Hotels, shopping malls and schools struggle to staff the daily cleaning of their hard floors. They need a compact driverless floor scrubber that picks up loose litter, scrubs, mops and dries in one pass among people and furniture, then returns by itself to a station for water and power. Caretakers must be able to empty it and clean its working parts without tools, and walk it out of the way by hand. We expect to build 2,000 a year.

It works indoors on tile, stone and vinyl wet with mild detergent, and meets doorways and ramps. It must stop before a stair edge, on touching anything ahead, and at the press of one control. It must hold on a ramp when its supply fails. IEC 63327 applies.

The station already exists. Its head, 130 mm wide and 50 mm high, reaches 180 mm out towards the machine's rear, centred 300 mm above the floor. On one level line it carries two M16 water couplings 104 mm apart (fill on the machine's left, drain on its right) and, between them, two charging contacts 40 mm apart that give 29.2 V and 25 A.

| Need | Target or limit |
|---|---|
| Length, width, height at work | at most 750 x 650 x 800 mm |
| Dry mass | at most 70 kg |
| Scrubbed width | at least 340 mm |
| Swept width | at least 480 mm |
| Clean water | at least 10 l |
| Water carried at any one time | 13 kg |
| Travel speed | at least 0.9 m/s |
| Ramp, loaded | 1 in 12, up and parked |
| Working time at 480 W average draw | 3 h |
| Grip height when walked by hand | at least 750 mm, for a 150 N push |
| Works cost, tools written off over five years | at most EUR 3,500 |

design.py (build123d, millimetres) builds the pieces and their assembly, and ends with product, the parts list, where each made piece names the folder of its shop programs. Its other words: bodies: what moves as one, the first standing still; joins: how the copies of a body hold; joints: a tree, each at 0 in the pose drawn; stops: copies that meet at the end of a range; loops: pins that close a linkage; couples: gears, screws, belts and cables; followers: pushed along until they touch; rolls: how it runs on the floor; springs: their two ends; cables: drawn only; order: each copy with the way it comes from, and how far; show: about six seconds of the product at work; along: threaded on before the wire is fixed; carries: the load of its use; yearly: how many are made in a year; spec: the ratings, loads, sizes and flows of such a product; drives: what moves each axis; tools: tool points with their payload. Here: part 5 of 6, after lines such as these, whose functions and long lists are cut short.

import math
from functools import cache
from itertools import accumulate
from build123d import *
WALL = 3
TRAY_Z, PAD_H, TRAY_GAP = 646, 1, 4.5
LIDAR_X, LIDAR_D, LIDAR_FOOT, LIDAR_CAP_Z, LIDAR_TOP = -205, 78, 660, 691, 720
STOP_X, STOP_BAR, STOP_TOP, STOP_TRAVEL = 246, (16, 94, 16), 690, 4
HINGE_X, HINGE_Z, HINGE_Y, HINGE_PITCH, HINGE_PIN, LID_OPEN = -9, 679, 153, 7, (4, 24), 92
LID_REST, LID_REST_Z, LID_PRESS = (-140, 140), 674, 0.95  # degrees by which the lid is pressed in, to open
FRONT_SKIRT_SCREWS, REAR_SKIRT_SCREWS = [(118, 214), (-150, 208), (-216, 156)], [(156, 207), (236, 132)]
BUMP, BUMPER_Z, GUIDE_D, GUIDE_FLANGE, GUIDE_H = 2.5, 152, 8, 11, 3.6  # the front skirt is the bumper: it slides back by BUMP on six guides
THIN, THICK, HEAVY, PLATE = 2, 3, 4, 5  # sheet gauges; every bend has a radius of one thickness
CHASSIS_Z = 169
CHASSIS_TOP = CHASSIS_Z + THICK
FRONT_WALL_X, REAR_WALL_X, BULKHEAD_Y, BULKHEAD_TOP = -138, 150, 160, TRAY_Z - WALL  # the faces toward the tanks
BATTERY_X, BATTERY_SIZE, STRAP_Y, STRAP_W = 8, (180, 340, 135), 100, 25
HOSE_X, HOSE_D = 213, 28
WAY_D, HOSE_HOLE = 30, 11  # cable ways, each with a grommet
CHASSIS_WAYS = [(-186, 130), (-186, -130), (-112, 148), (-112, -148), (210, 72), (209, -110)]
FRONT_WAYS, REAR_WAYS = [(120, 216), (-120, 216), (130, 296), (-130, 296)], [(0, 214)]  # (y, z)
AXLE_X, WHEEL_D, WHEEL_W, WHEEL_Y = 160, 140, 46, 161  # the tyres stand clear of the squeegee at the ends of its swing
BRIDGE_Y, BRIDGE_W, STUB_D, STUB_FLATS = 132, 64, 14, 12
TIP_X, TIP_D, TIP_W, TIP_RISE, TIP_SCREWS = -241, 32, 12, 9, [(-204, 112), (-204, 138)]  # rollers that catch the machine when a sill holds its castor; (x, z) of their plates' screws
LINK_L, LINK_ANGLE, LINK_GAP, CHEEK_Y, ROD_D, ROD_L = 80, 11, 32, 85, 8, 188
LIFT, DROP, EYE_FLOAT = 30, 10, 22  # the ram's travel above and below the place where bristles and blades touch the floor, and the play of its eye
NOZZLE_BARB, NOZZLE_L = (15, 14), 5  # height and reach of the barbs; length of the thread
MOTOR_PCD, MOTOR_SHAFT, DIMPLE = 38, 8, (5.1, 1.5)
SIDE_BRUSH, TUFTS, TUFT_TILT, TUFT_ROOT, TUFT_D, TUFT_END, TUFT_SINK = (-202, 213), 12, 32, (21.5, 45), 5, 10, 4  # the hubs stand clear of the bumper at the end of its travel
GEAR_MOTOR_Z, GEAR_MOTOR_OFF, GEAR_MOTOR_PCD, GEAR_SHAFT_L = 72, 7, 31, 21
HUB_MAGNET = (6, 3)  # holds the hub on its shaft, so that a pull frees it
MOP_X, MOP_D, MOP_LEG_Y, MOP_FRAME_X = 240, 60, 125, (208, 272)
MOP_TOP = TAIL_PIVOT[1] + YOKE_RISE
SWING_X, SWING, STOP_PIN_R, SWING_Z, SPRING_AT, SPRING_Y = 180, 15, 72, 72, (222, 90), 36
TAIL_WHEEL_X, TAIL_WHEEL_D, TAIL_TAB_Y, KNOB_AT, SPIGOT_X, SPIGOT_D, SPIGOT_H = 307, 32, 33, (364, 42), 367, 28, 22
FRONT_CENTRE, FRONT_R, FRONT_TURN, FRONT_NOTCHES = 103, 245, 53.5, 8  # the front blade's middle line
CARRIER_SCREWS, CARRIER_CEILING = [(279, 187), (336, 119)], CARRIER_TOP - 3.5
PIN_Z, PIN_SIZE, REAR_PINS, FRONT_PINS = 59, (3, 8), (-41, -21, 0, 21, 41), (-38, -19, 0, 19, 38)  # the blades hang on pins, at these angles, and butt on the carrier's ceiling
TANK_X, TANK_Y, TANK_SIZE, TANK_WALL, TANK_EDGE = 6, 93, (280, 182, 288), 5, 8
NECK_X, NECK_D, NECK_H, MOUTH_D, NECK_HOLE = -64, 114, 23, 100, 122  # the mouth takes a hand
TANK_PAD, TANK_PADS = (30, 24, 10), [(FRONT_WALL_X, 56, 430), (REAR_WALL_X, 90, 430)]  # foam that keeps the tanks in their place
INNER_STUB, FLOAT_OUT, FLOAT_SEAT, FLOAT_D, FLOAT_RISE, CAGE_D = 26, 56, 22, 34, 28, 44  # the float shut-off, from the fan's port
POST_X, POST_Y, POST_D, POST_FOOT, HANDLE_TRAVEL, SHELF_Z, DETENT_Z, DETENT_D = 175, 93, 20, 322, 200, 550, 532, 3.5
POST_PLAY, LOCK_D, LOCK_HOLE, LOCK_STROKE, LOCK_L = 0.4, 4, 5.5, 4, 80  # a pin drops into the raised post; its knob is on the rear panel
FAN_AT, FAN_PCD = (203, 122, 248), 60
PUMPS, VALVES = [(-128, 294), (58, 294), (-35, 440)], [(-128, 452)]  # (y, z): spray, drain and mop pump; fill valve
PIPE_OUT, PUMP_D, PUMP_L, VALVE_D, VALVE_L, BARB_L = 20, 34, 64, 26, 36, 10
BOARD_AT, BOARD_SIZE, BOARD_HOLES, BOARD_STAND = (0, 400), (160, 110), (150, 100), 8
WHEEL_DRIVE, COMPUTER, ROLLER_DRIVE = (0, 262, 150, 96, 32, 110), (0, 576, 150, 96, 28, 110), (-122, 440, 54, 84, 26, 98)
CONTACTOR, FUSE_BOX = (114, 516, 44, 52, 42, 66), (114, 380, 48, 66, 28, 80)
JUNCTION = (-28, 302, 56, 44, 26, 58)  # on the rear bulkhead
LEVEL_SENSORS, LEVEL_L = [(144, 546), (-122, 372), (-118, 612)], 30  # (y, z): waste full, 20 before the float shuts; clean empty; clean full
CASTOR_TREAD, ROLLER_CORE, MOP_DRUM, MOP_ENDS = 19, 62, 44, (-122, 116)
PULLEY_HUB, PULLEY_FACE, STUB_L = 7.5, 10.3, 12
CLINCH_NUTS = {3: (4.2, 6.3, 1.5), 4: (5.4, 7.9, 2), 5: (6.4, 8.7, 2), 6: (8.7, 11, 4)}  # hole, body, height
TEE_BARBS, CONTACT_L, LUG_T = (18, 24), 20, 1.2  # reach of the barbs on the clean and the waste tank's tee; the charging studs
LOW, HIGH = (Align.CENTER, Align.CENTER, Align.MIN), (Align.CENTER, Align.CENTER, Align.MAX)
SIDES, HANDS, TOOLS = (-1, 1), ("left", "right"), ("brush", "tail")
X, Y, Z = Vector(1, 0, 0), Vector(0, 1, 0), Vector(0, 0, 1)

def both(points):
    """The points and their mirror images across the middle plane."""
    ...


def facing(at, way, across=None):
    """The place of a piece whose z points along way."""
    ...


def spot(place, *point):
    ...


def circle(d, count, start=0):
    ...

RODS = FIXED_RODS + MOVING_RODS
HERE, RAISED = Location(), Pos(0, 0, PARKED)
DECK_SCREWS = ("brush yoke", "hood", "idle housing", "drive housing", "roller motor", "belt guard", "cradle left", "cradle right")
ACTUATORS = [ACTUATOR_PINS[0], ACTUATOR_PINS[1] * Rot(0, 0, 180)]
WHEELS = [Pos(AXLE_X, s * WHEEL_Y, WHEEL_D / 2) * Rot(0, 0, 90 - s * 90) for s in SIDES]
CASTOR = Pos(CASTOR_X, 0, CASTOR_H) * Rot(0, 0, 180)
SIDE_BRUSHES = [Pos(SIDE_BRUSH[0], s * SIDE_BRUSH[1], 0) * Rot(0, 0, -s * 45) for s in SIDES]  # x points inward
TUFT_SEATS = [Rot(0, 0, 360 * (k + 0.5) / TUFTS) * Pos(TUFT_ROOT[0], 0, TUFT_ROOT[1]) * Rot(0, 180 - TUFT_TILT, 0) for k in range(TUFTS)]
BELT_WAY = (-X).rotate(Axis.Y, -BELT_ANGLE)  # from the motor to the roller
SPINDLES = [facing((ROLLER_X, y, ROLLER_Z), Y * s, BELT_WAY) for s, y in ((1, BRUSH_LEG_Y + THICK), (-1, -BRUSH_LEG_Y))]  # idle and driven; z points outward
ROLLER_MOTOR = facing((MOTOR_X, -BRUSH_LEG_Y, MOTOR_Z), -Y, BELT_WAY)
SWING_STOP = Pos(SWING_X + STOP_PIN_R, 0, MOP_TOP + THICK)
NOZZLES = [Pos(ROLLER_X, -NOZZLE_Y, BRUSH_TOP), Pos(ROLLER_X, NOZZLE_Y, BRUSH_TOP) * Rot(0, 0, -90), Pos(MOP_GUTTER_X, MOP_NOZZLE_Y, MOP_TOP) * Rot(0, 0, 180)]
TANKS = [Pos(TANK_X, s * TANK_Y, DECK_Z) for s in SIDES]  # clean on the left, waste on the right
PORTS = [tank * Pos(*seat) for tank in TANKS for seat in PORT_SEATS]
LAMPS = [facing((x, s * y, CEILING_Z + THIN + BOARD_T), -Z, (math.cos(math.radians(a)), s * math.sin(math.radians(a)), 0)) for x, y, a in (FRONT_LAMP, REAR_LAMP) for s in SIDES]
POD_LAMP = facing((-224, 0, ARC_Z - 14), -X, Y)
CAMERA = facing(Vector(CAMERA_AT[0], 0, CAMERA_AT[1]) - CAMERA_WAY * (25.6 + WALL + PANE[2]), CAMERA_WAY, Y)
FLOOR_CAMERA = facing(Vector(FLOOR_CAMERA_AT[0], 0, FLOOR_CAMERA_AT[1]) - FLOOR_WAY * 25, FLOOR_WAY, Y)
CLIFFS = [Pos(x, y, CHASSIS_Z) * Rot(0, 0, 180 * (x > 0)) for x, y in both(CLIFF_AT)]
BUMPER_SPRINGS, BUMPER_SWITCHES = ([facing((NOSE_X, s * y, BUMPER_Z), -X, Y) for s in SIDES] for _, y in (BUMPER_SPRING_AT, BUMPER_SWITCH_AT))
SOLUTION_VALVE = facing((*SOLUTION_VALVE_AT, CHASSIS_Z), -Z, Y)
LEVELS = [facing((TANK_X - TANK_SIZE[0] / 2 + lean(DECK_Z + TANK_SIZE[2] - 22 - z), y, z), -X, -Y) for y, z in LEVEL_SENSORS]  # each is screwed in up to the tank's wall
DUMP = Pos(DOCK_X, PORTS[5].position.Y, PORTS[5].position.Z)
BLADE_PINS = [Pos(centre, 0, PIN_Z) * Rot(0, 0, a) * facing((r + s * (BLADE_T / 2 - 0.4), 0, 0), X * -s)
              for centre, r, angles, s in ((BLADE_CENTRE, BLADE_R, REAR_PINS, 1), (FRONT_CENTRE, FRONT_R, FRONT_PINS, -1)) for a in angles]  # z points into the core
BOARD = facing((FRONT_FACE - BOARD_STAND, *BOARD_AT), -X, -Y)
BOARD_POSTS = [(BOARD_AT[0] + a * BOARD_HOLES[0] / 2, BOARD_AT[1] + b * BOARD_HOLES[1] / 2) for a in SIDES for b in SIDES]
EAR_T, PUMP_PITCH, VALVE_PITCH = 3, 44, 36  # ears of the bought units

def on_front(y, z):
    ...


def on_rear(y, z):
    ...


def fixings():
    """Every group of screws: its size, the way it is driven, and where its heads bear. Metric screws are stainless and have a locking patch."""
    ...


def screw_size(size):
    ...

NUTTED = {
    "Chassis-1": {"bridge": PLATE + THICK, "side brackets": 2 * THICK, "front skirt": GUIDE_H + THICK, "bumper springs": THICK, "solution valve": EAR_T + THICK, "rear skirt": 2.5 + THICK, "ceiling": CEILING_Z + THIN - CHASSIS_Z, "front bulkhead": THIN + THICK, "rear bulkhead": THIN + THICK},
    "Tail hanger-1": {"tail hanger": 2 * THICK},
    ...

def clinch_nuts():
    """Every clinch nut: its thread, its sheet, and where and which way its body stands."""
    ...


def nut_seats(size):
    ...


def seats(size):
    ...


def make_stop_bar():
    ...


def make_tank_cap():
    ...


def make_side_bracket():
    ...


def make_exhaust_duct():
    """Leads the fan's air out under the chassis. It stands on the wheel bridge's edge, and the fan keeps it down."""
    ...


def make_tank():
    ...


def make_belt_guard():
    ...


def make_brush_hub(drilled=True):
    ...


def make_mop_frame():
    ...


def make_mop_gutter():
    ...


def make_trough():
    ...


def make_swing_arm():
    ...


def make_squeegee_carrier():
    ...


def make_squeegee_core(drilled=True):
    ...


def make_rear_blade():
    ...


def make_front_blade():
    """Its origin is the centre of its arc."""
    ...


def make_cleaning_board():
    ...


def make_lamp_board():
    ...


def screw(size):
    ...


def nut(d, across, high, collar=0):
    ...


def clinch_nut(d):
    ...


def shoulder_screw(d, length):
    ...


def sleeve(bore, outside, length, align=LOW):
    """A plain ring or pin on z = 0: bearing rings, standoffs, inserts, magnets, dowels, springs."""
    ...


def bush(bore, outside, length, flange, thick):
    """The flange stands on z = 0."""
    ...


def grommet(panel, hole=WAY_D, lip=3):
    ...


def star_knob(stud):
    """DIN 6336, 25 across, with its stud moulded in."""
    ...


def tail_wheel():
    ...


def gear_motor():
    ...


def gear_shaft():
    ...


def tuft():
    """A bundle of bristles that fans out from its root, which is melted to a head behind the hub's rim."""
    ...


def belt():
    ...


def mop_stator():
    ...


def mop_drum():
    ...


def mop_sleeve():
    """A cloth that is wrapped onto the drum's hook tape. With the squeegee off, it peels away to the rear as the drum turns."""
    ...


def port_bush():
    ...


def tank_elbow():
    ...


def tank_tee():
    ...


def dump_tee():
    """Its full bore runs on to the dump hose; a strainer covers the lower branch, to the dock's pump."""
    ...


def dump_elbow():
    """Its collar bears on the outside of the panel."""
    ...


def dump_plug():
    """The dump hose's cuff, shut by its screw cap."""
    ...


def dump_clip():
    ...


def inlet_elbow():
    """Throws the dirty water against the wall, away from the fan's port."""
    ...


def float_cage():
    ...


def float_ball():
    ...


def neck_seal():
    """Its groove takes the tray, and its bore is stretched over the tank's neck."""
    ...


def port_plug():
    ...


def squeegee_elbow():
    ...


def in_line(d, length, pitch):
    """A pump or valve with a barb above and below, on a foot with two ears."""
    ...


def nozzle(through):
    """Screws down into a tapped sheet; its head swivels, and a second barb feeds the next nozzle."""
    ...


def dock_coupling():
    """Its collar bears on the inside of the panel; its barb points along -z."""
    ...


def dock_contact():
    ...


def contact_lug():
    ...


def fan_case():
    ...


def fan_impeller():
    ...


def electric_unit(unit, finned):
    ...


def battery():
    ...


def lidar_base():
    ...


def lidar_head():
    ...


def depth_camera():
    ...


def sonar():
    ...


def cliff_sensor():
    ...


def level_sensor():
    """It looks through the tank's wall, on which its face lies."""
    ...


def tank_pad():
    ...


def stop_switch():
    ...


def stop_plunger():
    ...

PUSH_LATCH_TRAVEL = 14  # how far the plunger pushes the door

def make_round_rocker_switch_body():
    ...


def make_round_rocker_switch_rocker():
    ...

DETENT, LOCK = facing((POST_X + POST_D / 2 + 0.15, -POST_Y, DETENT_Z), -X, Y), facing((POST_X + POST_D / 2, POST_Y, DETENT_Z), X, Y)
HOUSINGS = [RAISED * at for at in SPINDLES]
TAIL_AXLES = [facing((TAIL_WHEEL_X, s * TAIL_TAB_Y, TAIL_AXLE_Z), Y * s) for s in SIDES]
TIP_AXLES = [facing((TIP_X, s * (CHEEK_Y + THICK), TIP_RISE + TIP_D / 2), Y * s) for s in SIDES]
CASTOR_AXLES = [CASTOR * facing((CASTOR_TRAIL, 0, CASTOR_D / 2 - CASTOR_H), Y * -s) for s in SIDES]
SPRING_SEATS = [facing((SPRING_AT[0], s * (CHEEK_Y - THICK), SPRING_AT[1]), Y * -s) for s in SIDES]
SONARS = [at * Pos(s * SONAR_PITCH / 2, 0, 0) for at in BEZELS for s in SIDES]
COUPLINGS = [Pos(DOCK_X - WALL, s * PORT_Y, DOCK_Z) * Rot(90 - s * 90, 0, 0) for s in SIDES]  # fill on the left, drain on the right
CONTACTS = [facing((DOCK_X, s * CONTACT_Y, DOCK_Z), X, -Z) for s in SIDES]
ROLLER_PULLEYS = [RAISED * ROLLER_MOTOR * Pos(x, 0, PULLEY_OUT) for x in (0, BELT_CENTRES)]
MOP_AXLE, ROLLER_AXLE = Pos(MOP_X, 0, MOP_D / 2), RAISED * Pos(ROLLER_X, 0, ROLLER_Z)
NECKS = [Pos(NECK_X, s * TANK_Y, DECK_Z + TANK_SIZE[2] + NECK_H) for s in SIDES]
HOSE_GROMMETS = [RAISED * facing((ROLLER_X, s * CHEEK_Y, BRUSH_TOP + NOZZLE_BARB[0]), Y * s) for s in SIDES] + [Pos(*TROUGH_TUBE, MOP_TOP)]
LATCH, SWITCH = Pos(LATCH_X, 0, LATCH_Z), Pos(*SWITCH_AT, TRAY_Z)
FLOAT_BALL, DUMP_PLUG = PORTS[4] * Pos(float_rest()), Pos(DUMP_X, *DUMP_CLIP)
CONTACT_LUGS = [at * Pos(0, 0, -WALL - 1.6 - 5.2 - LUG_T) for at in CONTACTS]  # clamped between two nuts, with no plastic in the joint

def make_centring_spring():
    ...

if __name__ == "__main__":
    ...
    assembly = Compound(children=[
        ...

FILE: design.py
        ROLLER_PULLEYS[0] * Pos(0, 0, PULLEY_HUB + 1.2 + PULLEY_FACE / 2) * belt(),  # Belt-1
        RAISED * ROLLER_MOTOR * make_belt_guard(),  # Belt guard-1
        *[RAISED * at * nozzle(True) for at in NOZZLES[:2]],  # Nozzle
        NOZZLES[2] * nozzle(False),  # Mop nozzle-1
        # side brushes
        *[at * make_side_bracket() for at in SIDE_BRUSHES],  # Side bracket
        *[at * gear_motor() for at in SIDE_BRUSHES],  # Side motor
        *[at * gear_shaft() for at in SIDE_BRUSHES],  # Side shaft
        *[at * make_brush_hub() for at in SIDE_BRUSHES],  # Brush hub
        *[at * Pos(0, 0, GEAR_MOTOR_Z - GEAR_SHAFT_L) * sleeve(0, *HUB_MAGNET, HIGH) for at in SIDE_BRUSHES],  # Hub magnet
        *[at * seat * tuft() for at in SIDE_BRUSHES for seat in TUFT_SEATS],  # Tuft
        # mop and squeegee
        HERE * make_mop_frame(),  # Mop frame-1
        HERE * make_trough(),  # Trough-1
        HERE * make_mop_gutter(),  # Mop gutter-1
        MOP_AXLE * mop_stator(),  # Mop stator-1
        MOP_AXLE * mop_drum(),  # Mop drum-1
        MOP_AXLE * facing((0, MOP_ENDS[0], 0), Y) * mop_sleeve(),  # Mop sleeve-1
        HERE * make_swing_arm(),  # Swing arm-1
        facing((SWING_X, 0, SWING_Z), -Z) * bush(ROD_D + 0.05, ROD_D + 2, 10, 15, 1),  # Swing bush-1
        Pos(SWING_X, 0, MOP_TOP + THICK) * shoulder_screw(8, 10.1),  # Swing pin-1
        facing((SWING_X, 0, MOP_TOP), -Z, Y) * nut(6, 10, 5.2, 1.8),  # Swing nut-1
        SWING_STOP * shoulder_screw(6, 10),  # Swing stop-1
        SWING_STOP * sleeve(6.2, 16, 1),  # Slide washer-1
        SWING_STOP * Pos(0, 0, THICK + 1) * sleeve(6.2, 16, 5.8),  # Slide spacer-1
        *[at * make_centring_spring() for at in SPRING_SEATS],  # Centring spring
        *[at * tail_wheel() for at in TAIL_AXLES],  # Tail wheel
        *[at * shoulder_screw(6, 10) for at in TAIL_AXLES],  # Tail axle
        *[at * facing((0, 0, -THICK), -Z) * nut(5, 8, 4.7, 1.5) for at in TAIL_AXLES],  # Tail nut
        HERE * make_squeegee_carrier(),  # Squeegee carrier-1
        HERE * make_squeegee_core(),  # Squeegee core-1
        HERE * make_rear_blade(),  # Rear blade-1
        Pos(FRONT_CENTRE, 0, 0) * make_front_blade(),  # Front blade-1
        *[at * sleeve(0, *PIN_SIZE) for at in BLADE_PINS],  # Blade pin
        *[Pos(x, y, CARRIER_CEILING) * sleeve(5, 6, 9.5, HIGH) for x, y in both([KNOB_AT])],  # Core insert
        *[Pos(x, y, SWING_Z + THICK) * star_knob(16) for x, y in both([KNOB_AT])],  # Squeegee knob
        HERE * squeegee_elbow(),  # Squeegee elbow-1
        # water and air
        *[at * make_tank() for at in TANKS],  # Tank
        *[at * make_tank_cap() for at in NECKS],  # Tank cap
        *[at * facing((0, 0, 0), X) * port_bush() for at in PORTS],  # Port bush
        *[at * port_plug() for at in PORTS[:2]],  # Port plug
        *[at * tank_elbow() for at in PORTS[3:5]],  # Tank elbow
        PORTS[2] * tank_tee(),  # Tank tee-1
        PORTS[5] * dump_tee(),  # Dump tee-1
        DUMP * dump_elbow(),  # Dump elbow-1
        DUMP * facing((-WALL, 0, 0), -X) * nut(HOSE_D, 34, 6),  # Dump nut-1
        DUMP_PLUG * dump_plug(),  # Dump plug-1
        DUMP_PLUG * dump_clip(),  # Dump clip-1
        PORTS[3] * inlet_elbow(),  # Inlet elbow-1
        PORTS[4] * float_cage(),  # Float cage-1
        FLOAT_BALL * float_ball(),  # Float ball-1
        *[Pos(x, y, TRAY_Z) * neck_seal() for x, y in both([(NECK_X, TANK_Y)])],  # Neck seal
        *[facing(at, X * -math.copysign(1, at[0]), Y) * tank_pad() for at in both(TANK_PADS)],  # Tank pad
        *[on_rear(*at) * in_line(PUMP_D, PUMP_L, PUMP_PITCH) for at in PUMPS],  # Pump
        on_rear(*VALVES[0]) * in_line(VALVE_D, VALVE_L, VALVE_PITCH),  # Fill valve-1
        SOLUTION_VALVE * in_line(VALVE_D, VALVE_L, VALVE_PITCH),  # Solution valve-1
        Pos(*FAN_AT) * fan_case(),  # Fan case-1
        Pos(*FAN_AT) * fan_impeller(),  # Fan impeller-1
        Pos(*FAN_AT[:2], CHASSIS_Z) * make_exhaust_duct(),  # Exhaust duct-1
        *[at * dock_coupling() for at in COUPLINGS],  # Dock coupling
        *[at * facing((WALL, 0, 0), X) * nut(16, 24, 8) for at in COUPLINGS],  # Coupling nut
        # electrics
        Pos(BATTERY_X, 0, CHASSIS_TOP) * battery(),  # Battery-1
        on_front(*WHEEL_DRIVE[:2]) * electric_unit(WHEEL_DRIVE, True),  # Wheel drive-1
        on_front(*COMPUTER[:2]) * electric_unit(COMPUTER, True),  # Computer-1
        on_front(*ROLLER_DRIVE[:2]) * electric_unit(ROLLER_DRIVE, True),  # Roller drive-1
        on_front(*CONTACTOR[:2]) * electric_unit(CONTACTOR, False),  # Contactor-1
        on_front(*FUSE_BOX[:2]) * electric_unit(FUSE_BOX, False),  # Fuse box-1
        on_rear(*JUNCTION[:2]) * electric_unit(JUNCTION, False),  # Junction box-1
        BOARD * make_cleaning_board(),  # Cleaning board-1
        *[facing((FRONT_WALL_X, y, z), -X) * sleeve(3, 4.2, BOARD_STAND + THIN) for y, z in BOARD_POSTS],  # Standoff
        *[at * make_lamp_board() for at in (*LAMPS, POD_LAMP)],  # Lamp board
        Pos(LIDAR_X, 0, LIDAR_FOOT) * lidar_base(),  # Lidar base-1
        Pos(LIDAR_X, 0, LIDAR_FOOT) * lidar_head(),  # Lidar head-1
        *[at * depth_camera() for at in (CAMERA, FLOOR_CAMERA)],  # Depth camera
        *[at * sonar() for at in SONARS],  # Sonar
        *[at * cliff_sensor() for at in CLIFFS],  # Cliff sensor
        *[at * level_sensor() for at in LEVELS],  # Level sensor
        *[on_front(*at) * facing((0, 0, -THIN), -Z) * nut(12, 17, 2.5) for at in LEVEL_SENSORS],  # Sensor back nut
        *[on_front(*at) * nut(12, 18, 6) for at in LEVEL_SENSORS],  # Sensor nut
        SWITCH * make_round_rocker_switch_body(),  # Main switch-1
        SWITCH * make_round_rocker_switch_rocker(),  # Main rocker-1
        Pos(STOP_X, 0, TRAY_Z) * stop_switch(),  # Stop switch-1
        Pos(STOP_X, 0, TRAY_Z) * stop_plunger(),  # Stop plunger-1
        Pos(STOP_X, 0, STOP_TOP) * make_stop_bar(),  # Stop bar-1
        *[at * dock_contact() for at in CONTACTS],  # Charging contact
        *[at * facing((0, 0, -WALL), -Z) * sleeve(6.4, 12, 1.6) for at in CONTACTS],  # Contact washer
        *[at * facing((0, 0, -WALL - 1.6), -Z) * nut(6, 10, 5.2) for at in CONTACTS],  # Contact nut
        *[at * contact_lug() for at in CONTACT_LUGS],  # Contact lug
        *[at * sleeve(6.4, 14, 1.5, HIGH) for at in CONTACT_LUGS],  # Contact spring washer
        *[at * facing((0, 0, -1.5), -Z) * nut(6, 10, 5.2) for at in CONTACT_LUGS],  # Contact nut
        *[Pos(x, y, CHASSIS_TOP) * grommet(THICK) for x, y in CHASSIS_WAYS],  # Chassis grommet
        *[at * grommet(THIN) for at in [on_front(*way) for way in FRONT_WAYS] + [on_rear(*way) for way in REAR_WAYS]],  # Bulkhead grommet
        *[at * grommet(THICK, HOSE_HOLE, 1.5) for at in HOSE_GROMMETS],  # Hose grommet
        # screws
        *[at * screw("M3x6") for at in seats("M3x6")],  # Screw M3x6
        *[at * screw("M3x8") for at in seats("M3x8")],  # Screw M3x8
        *[at * screw("M4x6") for at in seats("M4x6")],  # Screw M4x6
        *[at * screw("M4x6 cap") for at in seats("M4x6 cap")],  # Screw M4x6 cap
        *[at * screw("M4x8") for at in seats("M4x8")],  # Screw M4x8
        *[at * screw("M4x10") for at in seats("M4x10")],  # Screw M4x10
        *[at * screw("M4x40") for at in seats("M4x40")],  # Screw M4x40
        *[at * screw("M5x8") for at in seats("M5x8")],  # Screw M5x8
        *[at * screw("M5x10") for at in seats("M5x10")],  # Screw M5x10
        *[at * screw("M6x12") for at in seats("M6x12")],  # Screw M6x12
        *[at * screw("2.9x9.5") for at in seats("2.9x9.5")],  # Screw 2.9x9.5
        *[at * screw("2.9x13") for at in seats("2.9x13")],  # Screw 2.9x13
        *[at * screw("3.5x13") for at in seats("3.5x13")],  # Screw 3.5x13
        *[at * screw("3.5x16") for at in seats("3.5x16")],  # Screw 3.5x16
        *[at * clinch_nut(3) for at in nut_seats(3)],  # Clinch nut M3
        *[at * clinch_nut(4) for at in nut_seats(4)],  # Clinch nut M4
        *[at * clinch_nut(5) for at in nut_seats(5)],  # Clinch nut M5
        *[at * clinch_nut(6) for at in nut_seats(6)],  # Clinch nut M6
    ])


# ---------------------------------------------------------------- pieces
def n(name, *numbers):
    return [f"{name}-{k}" for k in numbers or (1,)]


def each(name, last, first=1):
    return n(name, *range(first, last + 1))


def ones(*names):
    return [f"{name}-1" for name in names]


def screws(group):
    """The copies' names of a group of screws."""
    size, before = fixings()[group][0], 0
    for name, (other, _, points) in fixings().items():
        if name == group:
            return each(f"Screw {size}", before + len(points), before + 1)
        before += len(points) * (other == size)


def nuts_in(sheet):
    """The copies' names of a sheet's clinch nuts, each with the way that it stands."""
    sizes = [d for d, *_ in clinch_nuts()]
    return {f"Clinch nut M{d}-{sizes[:k + 1].count(d)}": way for k, (d, owner, _, way) in enumerate(clinch_nuts()) if owner == sheet}


def xyz(v):
    return [round(c, 3) for c in Vector(v)]


def made(material, finish, *names, **more):
    return {name: {"folder": name.lower().replace(" ", "_"), "material": material, "finish": finish, **more} for name in names}


def bought(what, **parts):
    """A unit and its parts: material, finish, grams and threads of each."""
    return {name.replace("_", " "): {"bought": what, "material": material, "finish": finish, "grams": grams, **({"threads": threads} if threads else {})} for name, (material, finish, grams, *threads) in parts.items()}


def thread(male, d, pitch, start, way, length):
    return {"male": male, "d": d, "pitch": pitch, "from": xyz(start), "to": xyz(Vector(start) + way * length)}


CHAMPAGNE, BLACK, GLOSS, AMBER = "#d8bfb2 paint", "#222222 plastic", "#161616 plastic", "#ff9a40 plastic"
STEEL, ALLOY, PLASTIC, RUBBER = ("steel", "zinc steel"), ("aluminium", "aluminium"), ("PA6", "black plastic"), ("rubber", "black rubber")
STAINLESS, FITTING = ("stainless steel 304", "stainless steel"), ("PP", "#c8c8c8 plastic")
PIECES = {
    **made("ABS", CHAMPAGNE, "Left shell", "Right shell", "Left bezel", "Right bezel", "Front skirt", "Rear skirt", "Hatch"),
    **made("ABS", "#e8e8ea paint", "Left trim", "Right trim"),
    **made("ABS", BLACK, "Left band", "Right band", "Top tray", "Waist ring", "Collar", "Brush hub"),
    **made("PC-ABS", "#444444 plastic", "Front panel", "Rear panel"),
    **made("PC-ABS", GLOSS, "Pod"),
    **made("PC-ABS", "#2c2c2c plastic", "Lid", "Frame top", "Frame foot"),
    **made("PC", "#ffbb22 plastic", "Light arc"),
    **made("PC", "#d81e1e plastic", "Stop bar"),
    **made("acrylic", "clear", "Camera pane"),
    **made("PVC", "#8a8f96 plastic", "Exhaust duct"),
    **made("PC", AMBER, "Front left lens", "Front right lens", "Rear left lens", "Rear right lens"),
    **made("PA6-GF30", BLACK, "Hood", "Squeegee carrier", "Squeegee core"),
    **made("PP", BLACK, "Debris bin", "Trough", "Mop gutter", "Belt guard"),
    **made("TPE", "#3a6ea5 plastic", "Tank cap"),
    **made("HDPE", "#d9dcdc plastic", "Tank"),
    **made("rubber NR", "#b8323c rubber", "Rear blade"),
    **made("rubber NR", "#c9c4c0 rubber", "Front blade"),
    **made(*STAINLESS, "Chassis", "Wheel bridge", "Castor hanger", "Tail hanger", "Side bracket", "Link", "Yoke", "Brush frame", "Roller cover", "Mop frame", "Swing arm", "Handle plate", "Handle post", "Centring spring", "Bumper spring", "Bin cradle", "Tip bracket"),
    **made("stainless steel 430", "stainless steel", "Hatch bracket"),  # magnetic
    **made("stainless steel 303", "stainless steel", "Link rod", "Drive spindle", "Idle spindle"),
    **made("steel DC01", "dark grey paint", "Ceiling plate", "Front bulkhead", "Rear bulkhead", "Tank deck", "Hinge plate", "Fan bracket", "Guide shelf", "Camera bracket", "Floor camera bracket", "Lidar bracket"),
    **made("aluminium 6061-T6", "aluminium", "Bearing housing"),
    **made("FR4", "green", "Cleaning board"),
    **made("FR4", "white", "Lamp board"),
    **{f"Screw {size}": {"bought": f"ISO4762 {size[:-4]}" if "cap" in size else f"ISO7380 {size}" if "M" in size else f"TAPPING {size}", "finish": "stainless steel"} for size, _, _ in fixings().values()},
    **{f"Clinch nut M{d}": {"bought": f"CLINCH M{d}", "finish": "stainless steel"} for d in CLINCH_NUTS},  # of the hardened grade that goes into 304
    **{name: {"bought": part} for name, part in {
        "Wheel nut": "ISO4035 M14x1.5", "Swing nut": "ISO7040 M6", "Tail nut": "ISO7040 M5", "Actuator nut": "ISO7040 M6", "Tip nut": "ISO7040 M6", "Coupling nut": "ISO4035 M16x1.5", "Sensor nut": "ISO4035 M12x1", "Switch nut": "ISO4035 M12x1", "Contact nut": "ISO4032 M6",
        "E-clip": "DIN6799 6", "Hatch magnet": "MAGNET 10x3", "Standoff": "STANDOFF M3x10", "Contact washer": "ISO7089 M6", "Core insert": "INSERT M5x9.5",
        "Bearing outer ring": "BEARING 6001", "Bearing inner ring": "BEARING 6001", "Motor pulley screw": "ISO4026 M3x3", "Roller pulley screw": "ISO4026 M5x12"}.items()},
    **bought("hub servo motor 24 V 250 W, 140 mm solid tyre, 15 N m, with 1400-line encoder and spring-applied brake 24 V 9 W, 6 N m, sealed", Hub_brake=(*STEEL, 450), Hub_stator=(*STEEL, 1150, thread(True, STUB_D, 1.5, (0, BRIDGE_Y - WHEEL_Y - 15, 0), Y, 12)), Hub_rotor=("aluminium", "#262626 paint", 950), Tyre=(*RUBBER, 260)),
    **bought("twin-wheel castor 75 x 56, plate 60 x 60, 75 kg", Castor_mount=(*STEEL, 116), Castor_hood=(*PLASTIC, 62), Castor_wheel=(*PLASTIC, 46)),
    **bought("polyurethane wheel 32 x 10, bore 6", Tail_wheel=("TPU", "#555555 plastic", 9)),
    **bought("polyurethane wheel 32 x 12, bore 8", Tip_roller=("TPU", "#555555 plastic", 11)),
    **bought("shoulder screw 8 x 12, M6, ISO 7379, stainless A4", Tip_axle=(*STAINLESS, 12, thread(True, 6, 1, (0, 0, -2.6), -Z, 8.4))),
    **bought(f"linear actuator 24 V 12 W, 300 N, 10 mm/s, stroke 40, self-locking, with end switches and a rod eye that floats by {EYE_FLOAT}", Actuator_case=(*ALLOY, 430), Actuator_ram=(*ALLOY, 19), Actuator_eye=(*ALLOY, 9)),
    **bought("brushless motor 57 mm, 24 V 120 W, 2700 rpm, 0.42 N m, with Hall sensors, IP65", Roller_motor=("aluminium", "black paint", 700, *[thread(False, 4, 0.7, (x, y, 0), -Z, 7) for x, y in circle(MOTOR_PCD, 4, 45)]), Roller_rotor=(*STEEL, 230)),
    **bought("gear motor 37 mm, 24 V 7 W, 100 rpm, 0.35 N m, with steel D-shaft", Side_motor=(*STEEL, 158, *[thread(False, 3, 0.5, (GEAR_MOTOR_OFF + x, y, GEAR_MOTOR_Z), Z, 4.5) for x, y in circle(GEAR_MOTOR_PCD, 3)]), Side_shaft=(*STEEL, 6)),
    **bought("neodymium magnet 6 x 3, epoxy coated", Hub_magnet=("steel", "black paint", 0.6)),
    **bought("drum motor 44 mm with hook tape, 24 V 20 W, 100 rpm, 1.2 N m, planetary gears, sealed", Mop_stator=(*STEEL, 620, *[thread(False, 5, 0.8, (0, s * MOP_LEG_Y, 0), Y * -s, 10) for s in SIDES]), Mop_drum=(*ALLOY, 260)),
    **bought("wrap-round microfibre mop cloth 238 x 163 x 8, with loop backing", Mop_sleeve=("fabric", "#7f9fc0 fabric", 60)),
    **bought("roller brush 90 x 380, nylon bristles", Roller_core=("PP", "black plastic", 420), Roller_bristles=("nylon bristles", "#e4e4dc plastic", 160)),
    **bought("edge-clip sealing strip with an 18 mm lip, for a 2.5 mm panel, epdm, 380 long", Hood_flap=(*RUBBER, 42)),
    **bought("nylon bristle tuft 5 x 60, with a fused head", Tuft=("nylon bristles", "#111111 plastic", 2)),
    **bought("timing pulley HTD 3M, 20 teeth, 9 mm belt, bore 8", Motor_pulley=(*ALLOY, 10, thread(False, 3, 0.5, (MOTOR_SHAFT / 2, 0, PULLEY_HUB / 2), X, 3))),
    **bought("timing pulley HTD 3M, 60 teeth, 9 mm belt, bore 10", Roller_pulley=(*ALLOY, 99, thread(False, 5, 0.8, (5, 0, PULLEY_HUB / 2), X, 11.5))),
    **bought("timing belt round-tooth 3 mm, 9 wide, endless, 330 long, 110 teeth", Belt=(*RUBBER, 6.5)),
    **bought("rotary shaft seal 15 x 26 x 7, type A, nbr", Shaft_seal=(*RUBBER, 5.5)),
    **bought("shaft circlip DIN 471 12 x 1, groove 11.5 x 1.1", Circlip=("spring steel", "blackened steel", 0.5)),
    **bought("flanged plain bush 8 x 10 x 5.5, flange 15, plastic", Link_bush=("PA6", "dark grey plastic", 0.4)),
    **bought("flanged plain bush 8 x 10 x 10, flange 15, plastic", Swing_bush=("PA6", "dark grey plastic", 0.6)),
    **bought("flanged plain bush 20.4 x 23 x 16.5, flange 30, plastic", Post_bush=("PA6", "dark grey plastic", 3)),
    **bought("shoulder screw 8 x 12, M6, ISO 7379, stainless", Actuator_pin=(*STAINLESS, 12, thread(True, 6, 1, (0, 0, -2.6), -Z, 8.4))),
    **bought("shoulder screw 8 x 10, M6, ISO 7379, stainless", Swing_pin=(*STAINLESS, 11, thread(True, 6, 1, (0, 0, -2.6), -Z, 8.4))),
    **bought("shoulder screw 6 x 10, M5, ISO 7379, stainless", Tail_axle=(*STAINLESS, 6, thread(True, 5, 0.8, (0, 0, -2.4), -Z, 7.1))),
    **bought("shoulder screw 6 x 10, M5, ISO 7379, stainless A4", Swing_stop=(*STAINLESS, 6, thread(True, 5, 0.8, (0, 0, -2.4), -Z, 7.1))),
    **bought("thrust washer 6.2 x 16 x 1, acetal", Slide_washer=("acetal (POM)", "white plastic", 0.2)),
    **bought("spacer 6.2 x 16 x 5.8, acetal", Slide_spacer=("acetal (POM)", "white plastic", 1.4)),
    **bought("grooved pin ISO 8740 4 x 24, stainless", Lid_pin=(*STAINLESS, 2.4)),
    **bought("grooved pin ISO 8740 3 x 8, stainless", Blade_pin=(*STAINLESS, 0.4)),
    **bought("slotted spring pin ISO 8752 5 x 28, stainless", Driving_pin=("stainless steel 420", "stainless steel", 2.6)),
    **bought("magnetic push latch 10 x 40, drill-in, 14 mm travel, with strike", Latch_barrel=("acetal (POM)", "grey plastic", 2.6), Latch_plunger=("acetal (POM)", "white plastic", 2.1)),
    **bought("steel strike 15 x 1.5 of the push latch", Latch_strike=(*STEEL, 1.9)),
    **bought("webbing strap 25 mm with cam buckle, 250 daN", Battery_strap=("webbing", "black fabric", 55)),
    **bought("star knob 25, M5x10 stud, DIN 6336", Cover_knob=(*PLASTIC, 8, thread(True, 5, 0.8, (0, 0, 0), -Z, 10))),
    **bought("star knob 25, M5x16 stud, DIN 6336", Squeegee_knob=(*PLASTIC, 9, thread(True, 5, 0.8, (0, 0, 0), -Z, 16))),
    **bought("ball plunger M8 x 16, slot, stainless, 15 to 30 N", Detent_body=(*STAINLESS, 4.8, thread(True, 8, 1.25, (0, 0, -16), Z, 16)), Detent_ball=(*STAINLESS, 0.4)),
    **bought("indexing plunger M8, sprung pin 4, stroke 4, with long rod, stainless", Lock_body=(*STAINLESS, 10, thread(True, 8, 1.25, (0, 0, 1), Z, 12)), Lock_pin=(*STAINLESS, 8, thread(True, 4, 0.7, (0, 0, LOCK_L), -Z, 10))),
    **bought("mushroom knob 20, M4", Lock_knob=(*PLASTIC, 3, thread(False, 4, 0.7, (0, 0, LOCK_L), -Z, 10))),
    **bought("rubber grommet for a 30 mm hole, 30 x 24, 3 mm panel", Chassis_grommet=(*RUBBER, 4)),
    **bought("rubber grommet for a 30 mm hole, 30 x 24, 2 mm panel", Bulkhead_grommet=(*RUBBER, 3.6)),
    **bought("rubber grommet for an 11 mm hole, 11 x 8, 3 mm panel", Hose_grommet=(*RUBBER, 0.6)),
    **bought("water jet 0.8 mm, M6, with two hose barbs", Nozzle=("brass", "brass", 14, thread(True, 6, 1, (0, 0, 0), -Z, NOZZLE_L))),
    **bought("water jet 0.8 mm, M6, with one hose barb", Mop_nozzle=("brass", "brass", 12, thread(True, 6, 1, (0, 0, 0), -Z, NOZZLE_L))),
    **bought("soft hose cuff elbow 28, push fit", Squeegee_elbow=("TPE", "black plastic", 22)),
    **bought("tank elbow 24 to hose 28", Tank_elbow=(*FITTING, 24)),
    **bought("tank tee 24 to hose 8, with strainer", Tank_tee=(*FITTING, 10)),
    **bought("tank outlet 24 to hose 28, with two branches to hose 8 and a strainer", Dump_tee=(*FITTING, 22)),
    **bought("bulkhead elbow M28 x 1.5, hose 28", Dump_elbow=(*FITTING, 19, thread(True, HOSE_D, 1.5, (0, 0, 0), -X, 12))),
    **bought("lock nut M28 x 1.5, plastic", Dump_nut=(*PLASTIC, 3, thread(False, HOSE_D, 1.5, (0, 0, 0), Z, 6))),
    **bought("dump hose cuff 32 with screw cap", Dump_plug=("PP", "black plastic", 20)),
    **bought("pipe clip 32, plastic", Dump_clip=(*PLASTIC, 5)),
    **bought("push-fit elbow 24", Inlet_elbow=(*FITTING, 11)),
    **bought("float shut-off 24, with mesh cage and hollow ball 34", Float_cage=(*FITTING, 32), Float_ball=("PP", "white plastic", 9)),
    **bought("filler neck grommet for a 122 mm hole, 3 mm panel, epdm", Neck_seal=(*RUBBER, 11)),
    **bought("tank sealing bush 28 x 24, epdm", Port_bush=(*RUBBER, 2.6)),
    **bought("tank plug 24", Port_plug=(*FITTING, 8)),
    **bought("in-line diaphragm pump 24 V 10 W, 1.5 l/min, with check valves", Pump=(*PLASTIC, 190)),
    **bought("solenoid water valve 24 V 4 W, closed at rest", Fill_valve=(*PLASTIC, 85)),
    **bought("solenoid water valve 24 V 4 W, closed at rest, direct acting, IP65", Solution_valve=(*PLASTIC, 85)),
    **bought("self-closing water coupling M16, with hose barb", Dock_coupling=("acetal (POM)", "#c8c8c8 plastic", 9, thread(True, 16, 1.5, (0, 0, 0), X, 13))),
    **bought("charging contact stud M6, 30 A, gold plated", Charging_contact=("brass", "brass", 10, thread(True, 6, 1, (0, 0, 0), -Z, CONTACT_L))),
    **bought("ring cable lug 4 mm2, M6", Contact_lug=("copper", "tin", 3)),
    **bought("conical spring washer DIN 6796 M6, stainless, pressed flat", Contact_spring_washer=(*STAINLESS, 1.4)),
    **bought("suction fan with brushless motor 24 V 200 W, 12 kPa, and its driver", Fan_case=(*PLASTIC, 520, *[thread(False, 4, 0.7, (x, y, 0), Z, 8) for x, y in circle(FAN_PCD, 3)]), Fan_impeller=(*ALLOY, 35)),
    **bought("LiFePO4 battery 25.6 V 80 Ah, sealed, with protection board, thermistor and a fused charge port that is dead off the dock", Battery=("ABS", "#2b4a6b plastic", 15500)),
    **bought("two-channel servo drive 24 V, 2 x 15 A, 30 A peak, with two brake outputs, CANopen", Wheel_drive=("aluminium", "black paint", 520)),
    **bought("navigation computer 24 V 25 W, with inertial sensor, radio and speaker", Computer=(*ALLOY, 680)),
    **bought("brushless motor drive 24 V 10 A, CANopen", Roller_drive=("aluminium", "black paint", 140)),
    **bought("contactor 24 V coil 2 W, 80 A, in a distribution box with fuses of 30, 15, 10 and 7.5 A", Contactor=(*PLASTIC, 190)),
    **bought("fuse box with a 40 A and a 5 A fuse", Fuse_box=(*PLASTIC, 110)),
    **bought("sealed junction box, 32 poles, 10 A", Junction_box=(*PLASTIC, 70)),
    **bought("scanning lidar 5 V 2.5 W, 25 m, 10 Hz, with its motor", Lidar_base=("ABS", BLACK, 135, *[thread(False, 3, 0.5, (x, y, 0), Z, 6) for x, y in circle(52, 3, 60)]), Lidar_head=("ABS", BLACK, 60)),
    **bought("stereo depth camera 5 V 2 W, USB, field 87 x 58 degrees", Depth_camera=("aluminium", GLOSS, 90, *[thread(False, 3, 0.5, (s * 22.5, 0, 0), Z, 6) for s in SIDES])),
    **bought("sealed ultrasonic sensor 18 mm, 5 V", Sonar=("aluminium", "#5c5c5e paint", 8)),
    **bought("infrared cliff sensor 5 V, beam at 15 degrees", Cliff_sensor=(*PLASTIC, 6)),
    **bought("sealed plunger switch M12, contact closed at rest, opens after 1 mm, 4 mm travel, 4 N", Bumper_switch=(*PLASTIC, 14, thread(True, 12, 1, (0, 0, -THICK), Z, THICK + 7)), Bumper_plunger=(*STAINLESS, 4)),
    **bought("flanged spacer 4.1 x 8 x 3.6, flange 11, stainless", Bumper_guide=(*STAINLESS, 1.3)),
    **bought("capacitive level sensor M12 x 30, 5 V, for walls to 8 mm", Level_sensor=(*PLASTIC, 9, thread(True, 12, 1, (0, 0, 0), Z, LEVEL_L))),
    **bought("panel nut M12 x 1, 17 across, 2.5 thick", Sensor_back_nut=("brass", "nickel", 2.8, thread(False, 12, 1, (0, 0, 0), Z, 2.5))),
    **bought("self-adhesive foam pad 30 x 24 x 10, epdm", Tank_pad=("foam", "black foam", 1)),
    **bought("touchscreen 10.1 inch, 5 V 5 W, USB-C", Touchscreen=("glass", "#d5deee plastic", 480)),
    **bought("sealed round rocker switch IP65, hole 20, on-off, 6 A 250 V", Main_switch=(*PLASTIC, 4.1), Main_rocker=("PC", "black plastic", 1.6)),
    **bought("latching stop switch, push to stop and push again to release, two contacts closed at rest, 24 V 3 A", Stop_switch=(*PLASTIC, 22), Stop_plunger=(*PLASTIC, 3)),
}
for name in ("Belt", "Battery strap", "Chassis grommet", "Bulkhead grommet", "Hose grommet", "Port bush", "Neck seal", "Hood flap", "Circlip", "Tuft", "Roller bristles"):
    PIECES[name]["flexible"] = True


# ---------------------------------------------------------------- what moves
ARM_GUIDES, YOKE_GUIDES = ([screws(f"{hand} {on} guide")[0] for hand in HANDS] for on in ("arm", "yoke"))


def link_with_bushes(k):
    return n("Link", k) + each("Link bush", 4 * k, 4 * k - 3)


def rods_with_clips(*numbers):
    return n("Link rod", *numbers) + n("E-clip", *[2 * k - s for k in numbers for s in (1, 0)])


def tufts(k):
    return each("Tuft", TUFTS * k, TUFTS * (k - 1) + 1)


BODIES = {
    "frame": ones("Chassis"),
    **{f"{hand} wheel": n("Hub rotor", k) + n("Tyre", k) for k, hand in enumerate(HANDS, 1)},
    "castor": ones("Castor hood"),
    **{f"{hand} castor wheel": n("Castor wheel", k) for k, hand in enumerate(HANDS, 1)},
    **{f"{hand} side brush": n("Side shaft", k) + n("Brush hub", k) + tufts(k) + n("Hub magnet", k) for k, hand in enumerate(HANDS, 1)},
    **{f"{tool} {level} link": link_with_bushes(2 * k + up) for k, tool in enumerate(TOOLS) for up, level in enumerate(("lower", "upper"), 1)},
    **{f"{tool} case": n("Actuator case", k) for k, tool in enumerate(TOOLS, 1)},
    **{f"{tool} ram": n("Actuator ram", k) + n("Actuator eye", k) for k, tool in enumerate(TOOLS, 1)},  # the eye hangs at the foot of its play
    "brush deck": [*ones("Yoke", "Brush frame", "Roller cover", "Hood", "Hood flap", "Bin cradle", "Debris bin", "Roller motor", "Belt", "Belt guard"), *nuts_in("Bin cradle-1"), *each("Hose grommet", 2), *rods_with_clips(5, 6), *each("Cover knob", 2), *each("Bearing housing", 2), *each("Bearing outer ring", 4), *each("Shaft seal", 2), *each("Nozzle", 2), *nuts_in("Brush frame-1"),
                   *[copy for group in DECK_SCREWS for copy in screws(group)]],
    "roller": [*ones("Roller core", "Roller bristles", "Drive spindle", "Idle spindle", "Roller pulley", "Roller pulley screw"), *each("Bearing inner ring", 4), *each("Circlip", 2), *each("Driving pin", 2)],
    "roller rotor": ones("Roller rotor", "Motor pulley", "Motor pulley screw"),
    "tail deck": ["Yoke-2", "Hose grommet-3", *ones("Mop frame", "Mop nozzle", "Mop gutter", "Trough", "Mop stator", "Swing pin", "Swing nut", "Swing stop", "Slide washer", "Slide spacer"), *rods_with_clips(7, 8), *YOKE_GUIDES, *each("Centring spring", 2),
                  *nuts_in("Yoke-2"), *nuts_in("Mop frame-1"), *[copy for group in ("tail yoke", "mop left", "mop right", "trough", "mop gutter") for copy in screws(group)]],
    "mop": ones("Mop drum", "Mop sleeve"),
    "squeegee": [*ones("Swing arm", "Swing bush", "Squeegee carrier", "Squeegee core", "Rear blade", "Front blade", "Squeegee elbow"), *ARM_GUIDES, *nuts_in("Swing arm-1"), *each("Tail axle", 2), *each("Tail nut", 2), *each("Core insert", 2), *each("Blade pin", len(BLADE_PINS)), *each("Squeegee knob", 2), *screws("carrier")],
    **{f"{hand} tail wheel": n("Tail wheel", k) for k, hand in enumerate(HANDS, 1)},
    **{f"{hand} tip roller": n("Tip roller", k) for k, hand in enumerate(HANDS, 1)},
    "lidar": ones("Lidar head"),
    "bumper": ones("Front skirt"),
    **{f"{hand} bumper switch": n("Bumper plunger", k) for k, hand in enumerate(HANDS, 1)},
    "float": ones("Float ball"),
    "fan": ones("Fan impeller"),
    "handle": [*ones("Handle plate", "Frame top", "Frame foot", "Touchscreen"), *each("Handle post", 2), *screws("frame"), *screws("post stops")],
    "left detent": ones("Detent ball"),
    "handle lock": ones("Lock pin", "Lock knob"),
    "lid": ones("Lid", "Latch strike"),
    "lid latch": ones("Latch plunger"),
    "main switch": ones("Main rocker"),
    "stop bar": ones("Stop bar", "Stop plunger"),
}

def joint(name, on, at, axis, moves=None, kind="hinge", **more):
    return {"name": name, "type": kind, "on": on, "moves": moves or name, "at": xyz(at), "axis": xyz(axis), **more}


def rod_at(k):
    return RODS[k][0], 0, RODS[k][1]


JOINTS = [
    *[joint(f"{hand} wheel", "frame", at.position, -Y) for hand, at in zip(HANDS, WHEELS)],
    joint("castor", "frame", CASTOR.position, Z),
    *[joint(f"{hand} castor wheel", "castor", at.position, -Y) for hand, at in zip(HANDS, CASTOR_AXLES)],
    *[joint(f"{hand} side brush", "frame", spot(at, 0, 0, GEAR_MOTOR_Z), Z * s) for hand, at, s in zip(HANDS, SIDE_BRUSHES, SIDES)],
    *[one for k, tool in enumerate(TOOLS) for one in (
        joint(f"{tool} case", "frame", ACTUATORS[k].position, Y),
        joint(f"{tool} lift", f"{tool} case", spot(ACTUATORS[k], 0, 0, -100), Z, f"{tool} ram", "slide", range=([-DROP - LIFT, 0], [-DROP, LIFT])[k]),  # the floating eye takes up what the floor stops of the drop, so the tool works under its own weight
        joint(f"{tool} lower link", "frame", rod_at(2 * k), -Y),
        joint(f"{tool} upper link", "frame", rod_at(2 * k + 1), -Y),
        joint(f"{tool} deck", f"{tool} lower link", rod_at(2 * k + 4), Y))],
    joint("roller", "brush deck", HOUSINGS[1].position, Y),
    joint("roller rotor", "brush deck", (RAISED * ROLLER_MOTOR).position, Y),
    joint("mop", "tail deck", MOP_AXLE.position, -Y),
    joint("squeegee swing", "tail deck", (SWING_X, 0, SWING_Z), Z, "squeegee", range=[-SWING, SWING]),
    *[joint(f"{hand} tail wheel", "squeegee", spot(at, 0, 0, 5), -Y) for hand, at in zip(HANDS, TAIL_AXLES)],
    *[joint(f"{hand} tip roller", "frame", spot(at, 0, 0, TIP_W / 2), -Y) for hand, at in zip(HANDS, TIP_AXLES)],
    joint("lidar", "frame", (LIDAR_X, 0, LIDAR_CAP_Z - 10), Z),
    joint("fan", "frame", Vector(FAN_AT) + Z * 40, Z),
    joint("bumper", "frame", (*FRONT_SKIRT_SCREWS[1], CHASSIS_TOP + 1), X, kind="slide", range=[0, BUMP]),
    *[joint(f"{hand} bumper switch", "frame", at.position, X, kind="slide", range=[0, BUMP + 1]) for hand, at in zip(HANDS, BUMPER_SWITCHES)],
    joint("float", "frame", FLOAT_BALL.position, Z, kind="slide", range=[0, FLOAT_RISE], holds_by="load"),
    joint("handle", "frame", (POST_X, POST_Y, SHELF_Z), Z, kind="slide", range=[0, HANDLE_TRAVEL], holds_by=["Detent ball-1", "Handle post-1"]),
    joint("left detent", "frame", DETENT.position, X, kind="slide", range=[0, 1]),
    joint("handle lock", "frame", spot(LOCK, 0, 0, 10), -X, kind="slide", range=[0, LOCK_STROKE]),
    joint("lid", "frame", (HINGE_X, HINGE_Y, HINGE_Z), Y, range=[-LID_PRESS, LID_OPEN], holds_by="hand"),
    joint("lid latch", "frame", LATCH.position, Z, kind="slide", range=[-1.8, PUSH_LATCH_TRAVEL], holds_by=ones("Latch barrel", "Latch plunger")),
    joint("main switch", "frame", SWITCH.position, -X, range=[0, 20], holds_by=ones("Main switch", "Main rocker")),
    joint("stop bar", "frame", (STOP_X, 0, TRAY_Z + 18), -Z, kind="slide", range=[0, STOP_TRAVEL], holds_by=ones("Stop switch", "Stop plunger")),
]


def pairs(how, firsts, seconds):
    """Joins between two lists of copies; a list of one is joined to all of the other."""
    return [[a, b, how] for a, b in zip(firsts, seconds * len(firsts) if len(seconds) == 1 else seconds)]


JOINS = [
    *[one for k in range(1, 5) for one in pairs("press", link_with_bushes(k)[1:], n("Link", k))],
    *[one for k in (1, 2) for one in pairs("glue", tufts(k), n("Brush hub", k))],  # their heads are potted behind the rim
    *[[nut_copy, sheet, "press"] for sheet in NUTTED for nut_copy in nuts_in(sheet)],
    *pairs("snap", each("E-clip", 16), n("Link rod", *[k // 2 for k in range(2, 18)])),
    *pairs("press", each("Bearing outer ring", 4) + each("Shaft seal", 2), n("Bearing housing", 1, 1, 2, 2, 1, 2)),
    *pairs("press", each("Bearing inner ring", 4) + each("Driving pin", 2), ones(*[f"{end} spindle" for end in ("Idle", "Idle", "Drive", "Drive", "Idle", "Drive")])),
    *pairs("snap", each("Circlip", 2), ones("Idle spindle", "Drive spindle")),
    ["Swing bush-1", "Swing arm-1", "press"],
    *pairs("press", each("Core insert", 2) + ones("Squeegee elbow"), ones("Squeegee core")),
    ["Mop sleeve-1", "Mop drum-1", "linked"],  # wound on the drum, whose hook tape catches its loops
    ["Stop bar-1", "Stop plunger-1", "glue"],
    *pairs("press", each("Standoff", 4), ones("Front bulkhead")),
    *pairs("press", each("Post bush", 4), ones("Guide shelf", "Guide shelf", "Rear bulkhead", "Rear bulkhead")),
    *pairs("weld", each("Handle post", 2), ones("Handle plate")),  # in a jig that holds both ends of the posts
    ["Touchscreen-1", "Frame top-1", "glue"],
    *pairs("glue", ones("Left bezel", "Right bezel", "Light arc"), ones("Left shell", "Right shell", "Pod")),
    *pairs("glue", each("Sonar", 4), ones("Left bezel", "Left bezel", "Right bezel", "Right bezel")),  # bedded in silicone
    *pairs("glue", each("Hatch magnet", 2) + ones("Latch strike"), ones("Hatch", "Hatch", "Lid")),
    *pairs("glue", each("Hub magnet", 2), each("Brush hub", 2)),
    *pairs("magnet", each("Hatch magnet", 2) + each("Hub magnet", 2), each("Hatch bracket", 2) + each("Side shaft", 2)),
    *pairs("press", each("Lid pin", 2) + ones("Latch barrel"), ones("Top tray")),
    ["Main switch-1", "Top tray-1", "snap"],
    *[one for held in ("Battery", "Chassis") for one in pairs("tie", each("Battery strap", 2), ones(held))],  # buckled
    *pairs("rests", each("Tank", 2), ones("Tank deck")),
    *pairs("press", each("Tank cap", 2), each("Tank", 2)),
    *pairs("snap", each("Port bush", 6), n("Tank", 1, 1, 1, 2, 2, 2)),
    *pairs("press", each("Port plug", 2) + each("Tank elbow", 2) + ones("Tank tee", "Dump tee"), n("Port bush", 1, 2, 4, 5, 3, 6)),
    *pairs("press", ones("Inlet elbow", "Float cage"), each("Tank elbow", 2)),
    *pairs("snap", each("Neck seal", 2), ones("Top tray")),
    ["Dump plug-1", "Dump clip-1", "clamp"],
    *pairs("glue", each("Tank pad", 4), ones("Front bulkhead", "Front bulkhead", "Rear bulkhead", "Rear bulkhead")),
    *pairs("glue", each("Camera pane", 2), ones("Front panel")),
    ["Hood flap-1", "Hood-1", "clamp"],
    ["Debris bin-1", "Bin cradle-1", "rests"],
    *pairs("press", each("Blade pin", len(BLADE_PINS)), ones("Squeegee core")),
    *pairs("snap", each("Hose grommet", 3), ones("Yoke", "Yoke", "Mop frame")),
    *pairs("glue", ones("Detent body", "Lock body"), ones("Guide shelf")),  # threadlocker
    *pairs("snap", each("Chassis grommet", len(CHASSIS_WAYS)), ones("Chassis")),
    *pairs("snap", each("Bulkhead grommet", 5), ones(*["Front bulkhead"] * 4, "Rear bulkhead")),
]


# ---------------------------------------------------------------- order of assembly
def put(names, way=Z, travel=60, **more):
    return {"put": [names] if isinstance(names, str) else names, "from": xyz(way), "travel": travel, **more}


def fasten(*groups, then=(), **more):
    """Screws go in along their axes; then are the moves that bring them there."""
    moves = {group: -fixings()[group][1] * (screw_size(fixings()[group][0])[1] + 1) for group in groups}
    return [{"put": screws(group), "path": [xyz(m) for m in (move, *then)], **more} for group, move in moves.items()]


def bench(name, first, *steps):
    return {"group": name, "steps": [{"put": [first] if isinstance(first, str) else first}, *steps]}


def clinch(sheet):
    """A sheet's nuts are pressed in, one face at a time."""
    nuts = nuts_in(sheet)
    return [put([name for name, other in nuts.items() if xyz(other) == way], way, 3) for way in map(list, sorted({tuple(xyz(way)) for way in nuts.values()}))]


def out_of(place, way=Z):
    return spot(place, *way) - place.position


def spindle_steps(k, spindle_name):
    out = out_of(SPINDLES[k - 1])
    return bench(f"spindle {k}", f"Bearing housing-{k}", put(f"Shaft seal-{k}", out, 30), *[put(n("Bearing outer ring", ring) + n("Bearing inner ring", ring), out, 24) for ring in (2 * k, 2 * k - 1)],
                 put(spindle_name, -out, 60), put(f"Circlip-{k}", out, 30), put(f"Driving pin-{k}", BELT_WAY, 30))


def rod_steps(*numbers):
    return [put(n("Link rod", *numbers), Y, ROD_L + 5), put(rods_with_clips(*numbers)[len(numbers):], -Z, 9)]


def lift_steps(k, hanger, deck, *then):
    """The links, the tool and the actuator go onto their hanger."""
    links = []
    for number in (2 * k, 2 * k - 1):
        link, *bushes = link_with_bushes(number)
        links += [bench(f"link {number}", link, put(bushes[::2], Y, 8), put(bushes[1::2], -Y, 8)), put(f"@link {number}", -Z, 130)]
    return bench(f"lift {k}", hanger, *links, *rod_steps(2 * k - 1, 2 * k), deck, put("@" + deck["group"], X, 200), put([f"Actuator {part}-{k}" for part in ("case", "ram", "eye")], Z, 100), *rod_steps(2 * k + 3, 2 * k + 4), *then)


def side_brush_steps(k):
    at, own = SIDE_BRUSHES[k - 1], lambda group, count: screws(group)[count * (k - 1):count * k]
    return [bench(f"side brush {k}", f"Side bracket-{k}", {"put": n("Side motor", k) + n("Side shaft", k), "path": [xyz(Z * 24), xyz(out_of(at, -X) * 60)]}, put(own("side motors", 3), -Z, 8),
                  bench(f"hub {k}", f"Brush hub-{k}", {"put": tufts(k), "in_place": "threaded"}, put(f"Hub magnet-{k}", -Z, 8)), put(f"@hub {k}", -Z, 20)),
            put(f"@side brush {k}", -Z, 60)]


def tip_roller_steps(k, hand):
    out = Y * SIDES[k - 1]
    return [bench(f"tip roller {k}", f"Tip bracket-{k}", put(f"Tip roller-{k}", out, 20), put(f"Tip axle-{k}", out, 26), put(f"Tip nut-{k}", -out, 12)),
            put(f"@tip roller {k}", out, 60), *fasten(f"{hand} tip bracket")]


def side_cover_steps(k, hand):
    out, name = Y * SIDES[k - 1], hand.capitalize()
    normal = out_of(SONARS[2 * k - 1])
    return [bench(f"{hand} cover", f"{name} shell-1", put(f"{name} band-1", out, 150), put(f"{name} trim-1", -out, 150), *fasten(f"{hand} tabs"), put(f"{name} bezel-1", normal, 20), put(n("Sonar", 2 * k - 1, 2 * k), normal, 25)),
            put(f"@{hand} cover", out, 200), *fasten(f"{hand} hem")]


BRUSH_DECK = bench(
    "brush deck", "Brush frame-1", *clinch("Brush frame-1"), put("Yoke-1"), *fasten("brush yoke"), *[put(f"Hose grommet-{k}", Y * s, 8) for k, s in enumerate(SIDES, 1)], put("Hood-1", -Z, 100), *fasten("hood"), put(each("Nozzle", 2), Z, 10),
    put("Hood flap-1", -Z, 20), bench("cradle", "Bin cradle-1", *clinch("Bin cradle-1")), put("@cradle", X, 90), *fasten("cradle left", "cradle right"),
    spindle_steps(2, "Drive spindle-1"), put("@spindle 2", Y, 40), *fasten("drive housing"), put(ones("Roller motor", "Roller rotor"), Y, 40), *fasten("roller motor"),
    put(ones("Motor pulley", "Roller pulley"), -Y, 30), put(ones("Motor pulley screw", "Roller pulley screw"), BELT_WAY, 14),
    {"put": ["Belt-1"], "in_place": "wound"},  # it goes on with the pulleys, and is tensioned in the motor's slots
    put("Belt guard-1", -Y, 35), *fasten("belt guard"))
TAIL_YOKE = bench(
    "tail yoke", "Yoke-2", *clinch("Yoke-2"), *[put(name, Y * s, 12) for name, s in zip(YOKE_GUIDES, SIDES)],
    bench("swing arm", "Swing arm-1", *clinch("Swing arm-1"), put("Swing bush-1", -Z, 12), *[put(name, Y * -s, 12) for name, s in zip(ARM_GUIDES, SIDES)],
          *[step for k, s in enumerate(SIDES, 1) for step in (put(f"Tail wheel-{k}", Y * s, 15), put(f"Tail axle-{k}", Y * s, 22), put(f"Tail nut-{k}", Y * -s, 8))]),
    put("Slide washer-1", Z, 10), put("@swing arm", Z, 80), put("Swing pin-1", Z, 25), put("Swing nut-1", -Z, 12))
MOP_DECK = bench("mop deck", "Mop frame-1", *clinch("Mop frame-1"), put(["Mop nozzle-1", "Hose grommet-3"], Z, 10), put("Mop gutter-1", -Z, 20), *fasten("mop gutter"),
                 put(ones("Mop stator", "Mop drum"), X, 70), *fasten("mop left", "mop right"))
ORDER = [
    {"put": ["Chassis-1"]}, *clinch("Chassis-1"), put(each("Chassis grommet", len(CHASSIS_WAYS)), Z, 10), put(each("Cliff sensor", 4), -Z, 40), *fasten("cliff sensors", then=[Z * -30]),
    put("Wheel bridge-1", -Z), *fasten("bridge"), put("Solution valve-1", -Z, 130), *fasten("solution valve", then=[Z * -120]),
    bench("castor hanger", "Castor hanger-1", put([*ones("Castor mount", "Castor hood"), *each("Castor wheel", 2)], -Z), *fasten("castor front", then=[X * -60]), *fasten("castor rear", then=[X * 30])),
    lift_steps(1, "@castor hanger", BRUSH_DECK), put("@lift 1", -Z, 150), *fasten("castor hanger"),
    *tip_roller_steps(1, "left"), *tip_roller_steps(2, "right"),
    bench("tail hanger", "Tail hanger-1", *clinch("Tail hanger-1")),
    lift_steps(2, "@tail hanger", TAIL_YOKE, MOP_DECK, put("@mop deck", -Z, 90), *fasten("tail yoke"), put("Slide spacer-1", Z, 10), put("Swing stop-1", Z, 22), put(each("Centring spring", 2), Z, 20)),
    put("@lift 2", -Z, 230), *fasten("tail hanger"), put("Trough-1", -Z), *fasten("trough"),
    *[step for k, s in enumerate(SIDES, 1) for step in (put([f"{part}-{k}" for part in ("Hub stator", "Hub brake", "Hub rotor", "Tyre")], Y * s), put(f"Wheel nut-{k}", Y * -s, 12))],
    *side_brush_steps(1), *side_brush_steps(2), *fasten("side brackets"), put(each("Hatch bracket", 2), Y, 40), *fasten("hatch brackets"),
    *[put(n("Bumper switch", k) + n("Bumper plunger", k), X, 16) for k in (1, 2)], put(each("Switch nut", 2), -X, 14), *fasten("bumper springs"),
    put(ones("Front skirt", "Rear skirt"), Z, 260), put(each("Bumper guide", 6), Z, 10), *fasten("front skirt", "rear skirt"), put(each("Bumper spring", 2), -Z, 30), put("Waist ring-1"),
    put(ones(*[f"{end} {hand} lens" for end in ("Front", "Rear") for hand in HANDS])), bench("ceiling", "Ceiling plate-1", *clinch("Ceiling plate-1")), put("@ceiling"), *fasten("ceiling"), put(each("Lamp board", 4), Z, 20), *fasten("lamps"),
    bench("front bulkhead", "Front bulkhead-1", *clinch("Front bulkhead-1"), put(each("Standoff", 4), X, 12), put(each("Bulkhead grommet", 4), -X, 10), put("Hinge plate-1", X, 20), *fasten("brush hinge plate")),
    bench("rear bulkhead", "Rear bulkhead-1", *clinch("Rear bulkhead-1"), put("Bulkhead grommet-5", X, 10), put(n("Post bush", 3, 4), Z, 20), put("Hinge plate-2", X, 20), *fasten("tail hinge plate")),
    bench("tower", "Tank deck-1", *clinch("Tank deck-1"), put("@front bulkhead", -X, 20), put("@rear bulkhead", X, 20), *fasten("deck front", "deck rear")),
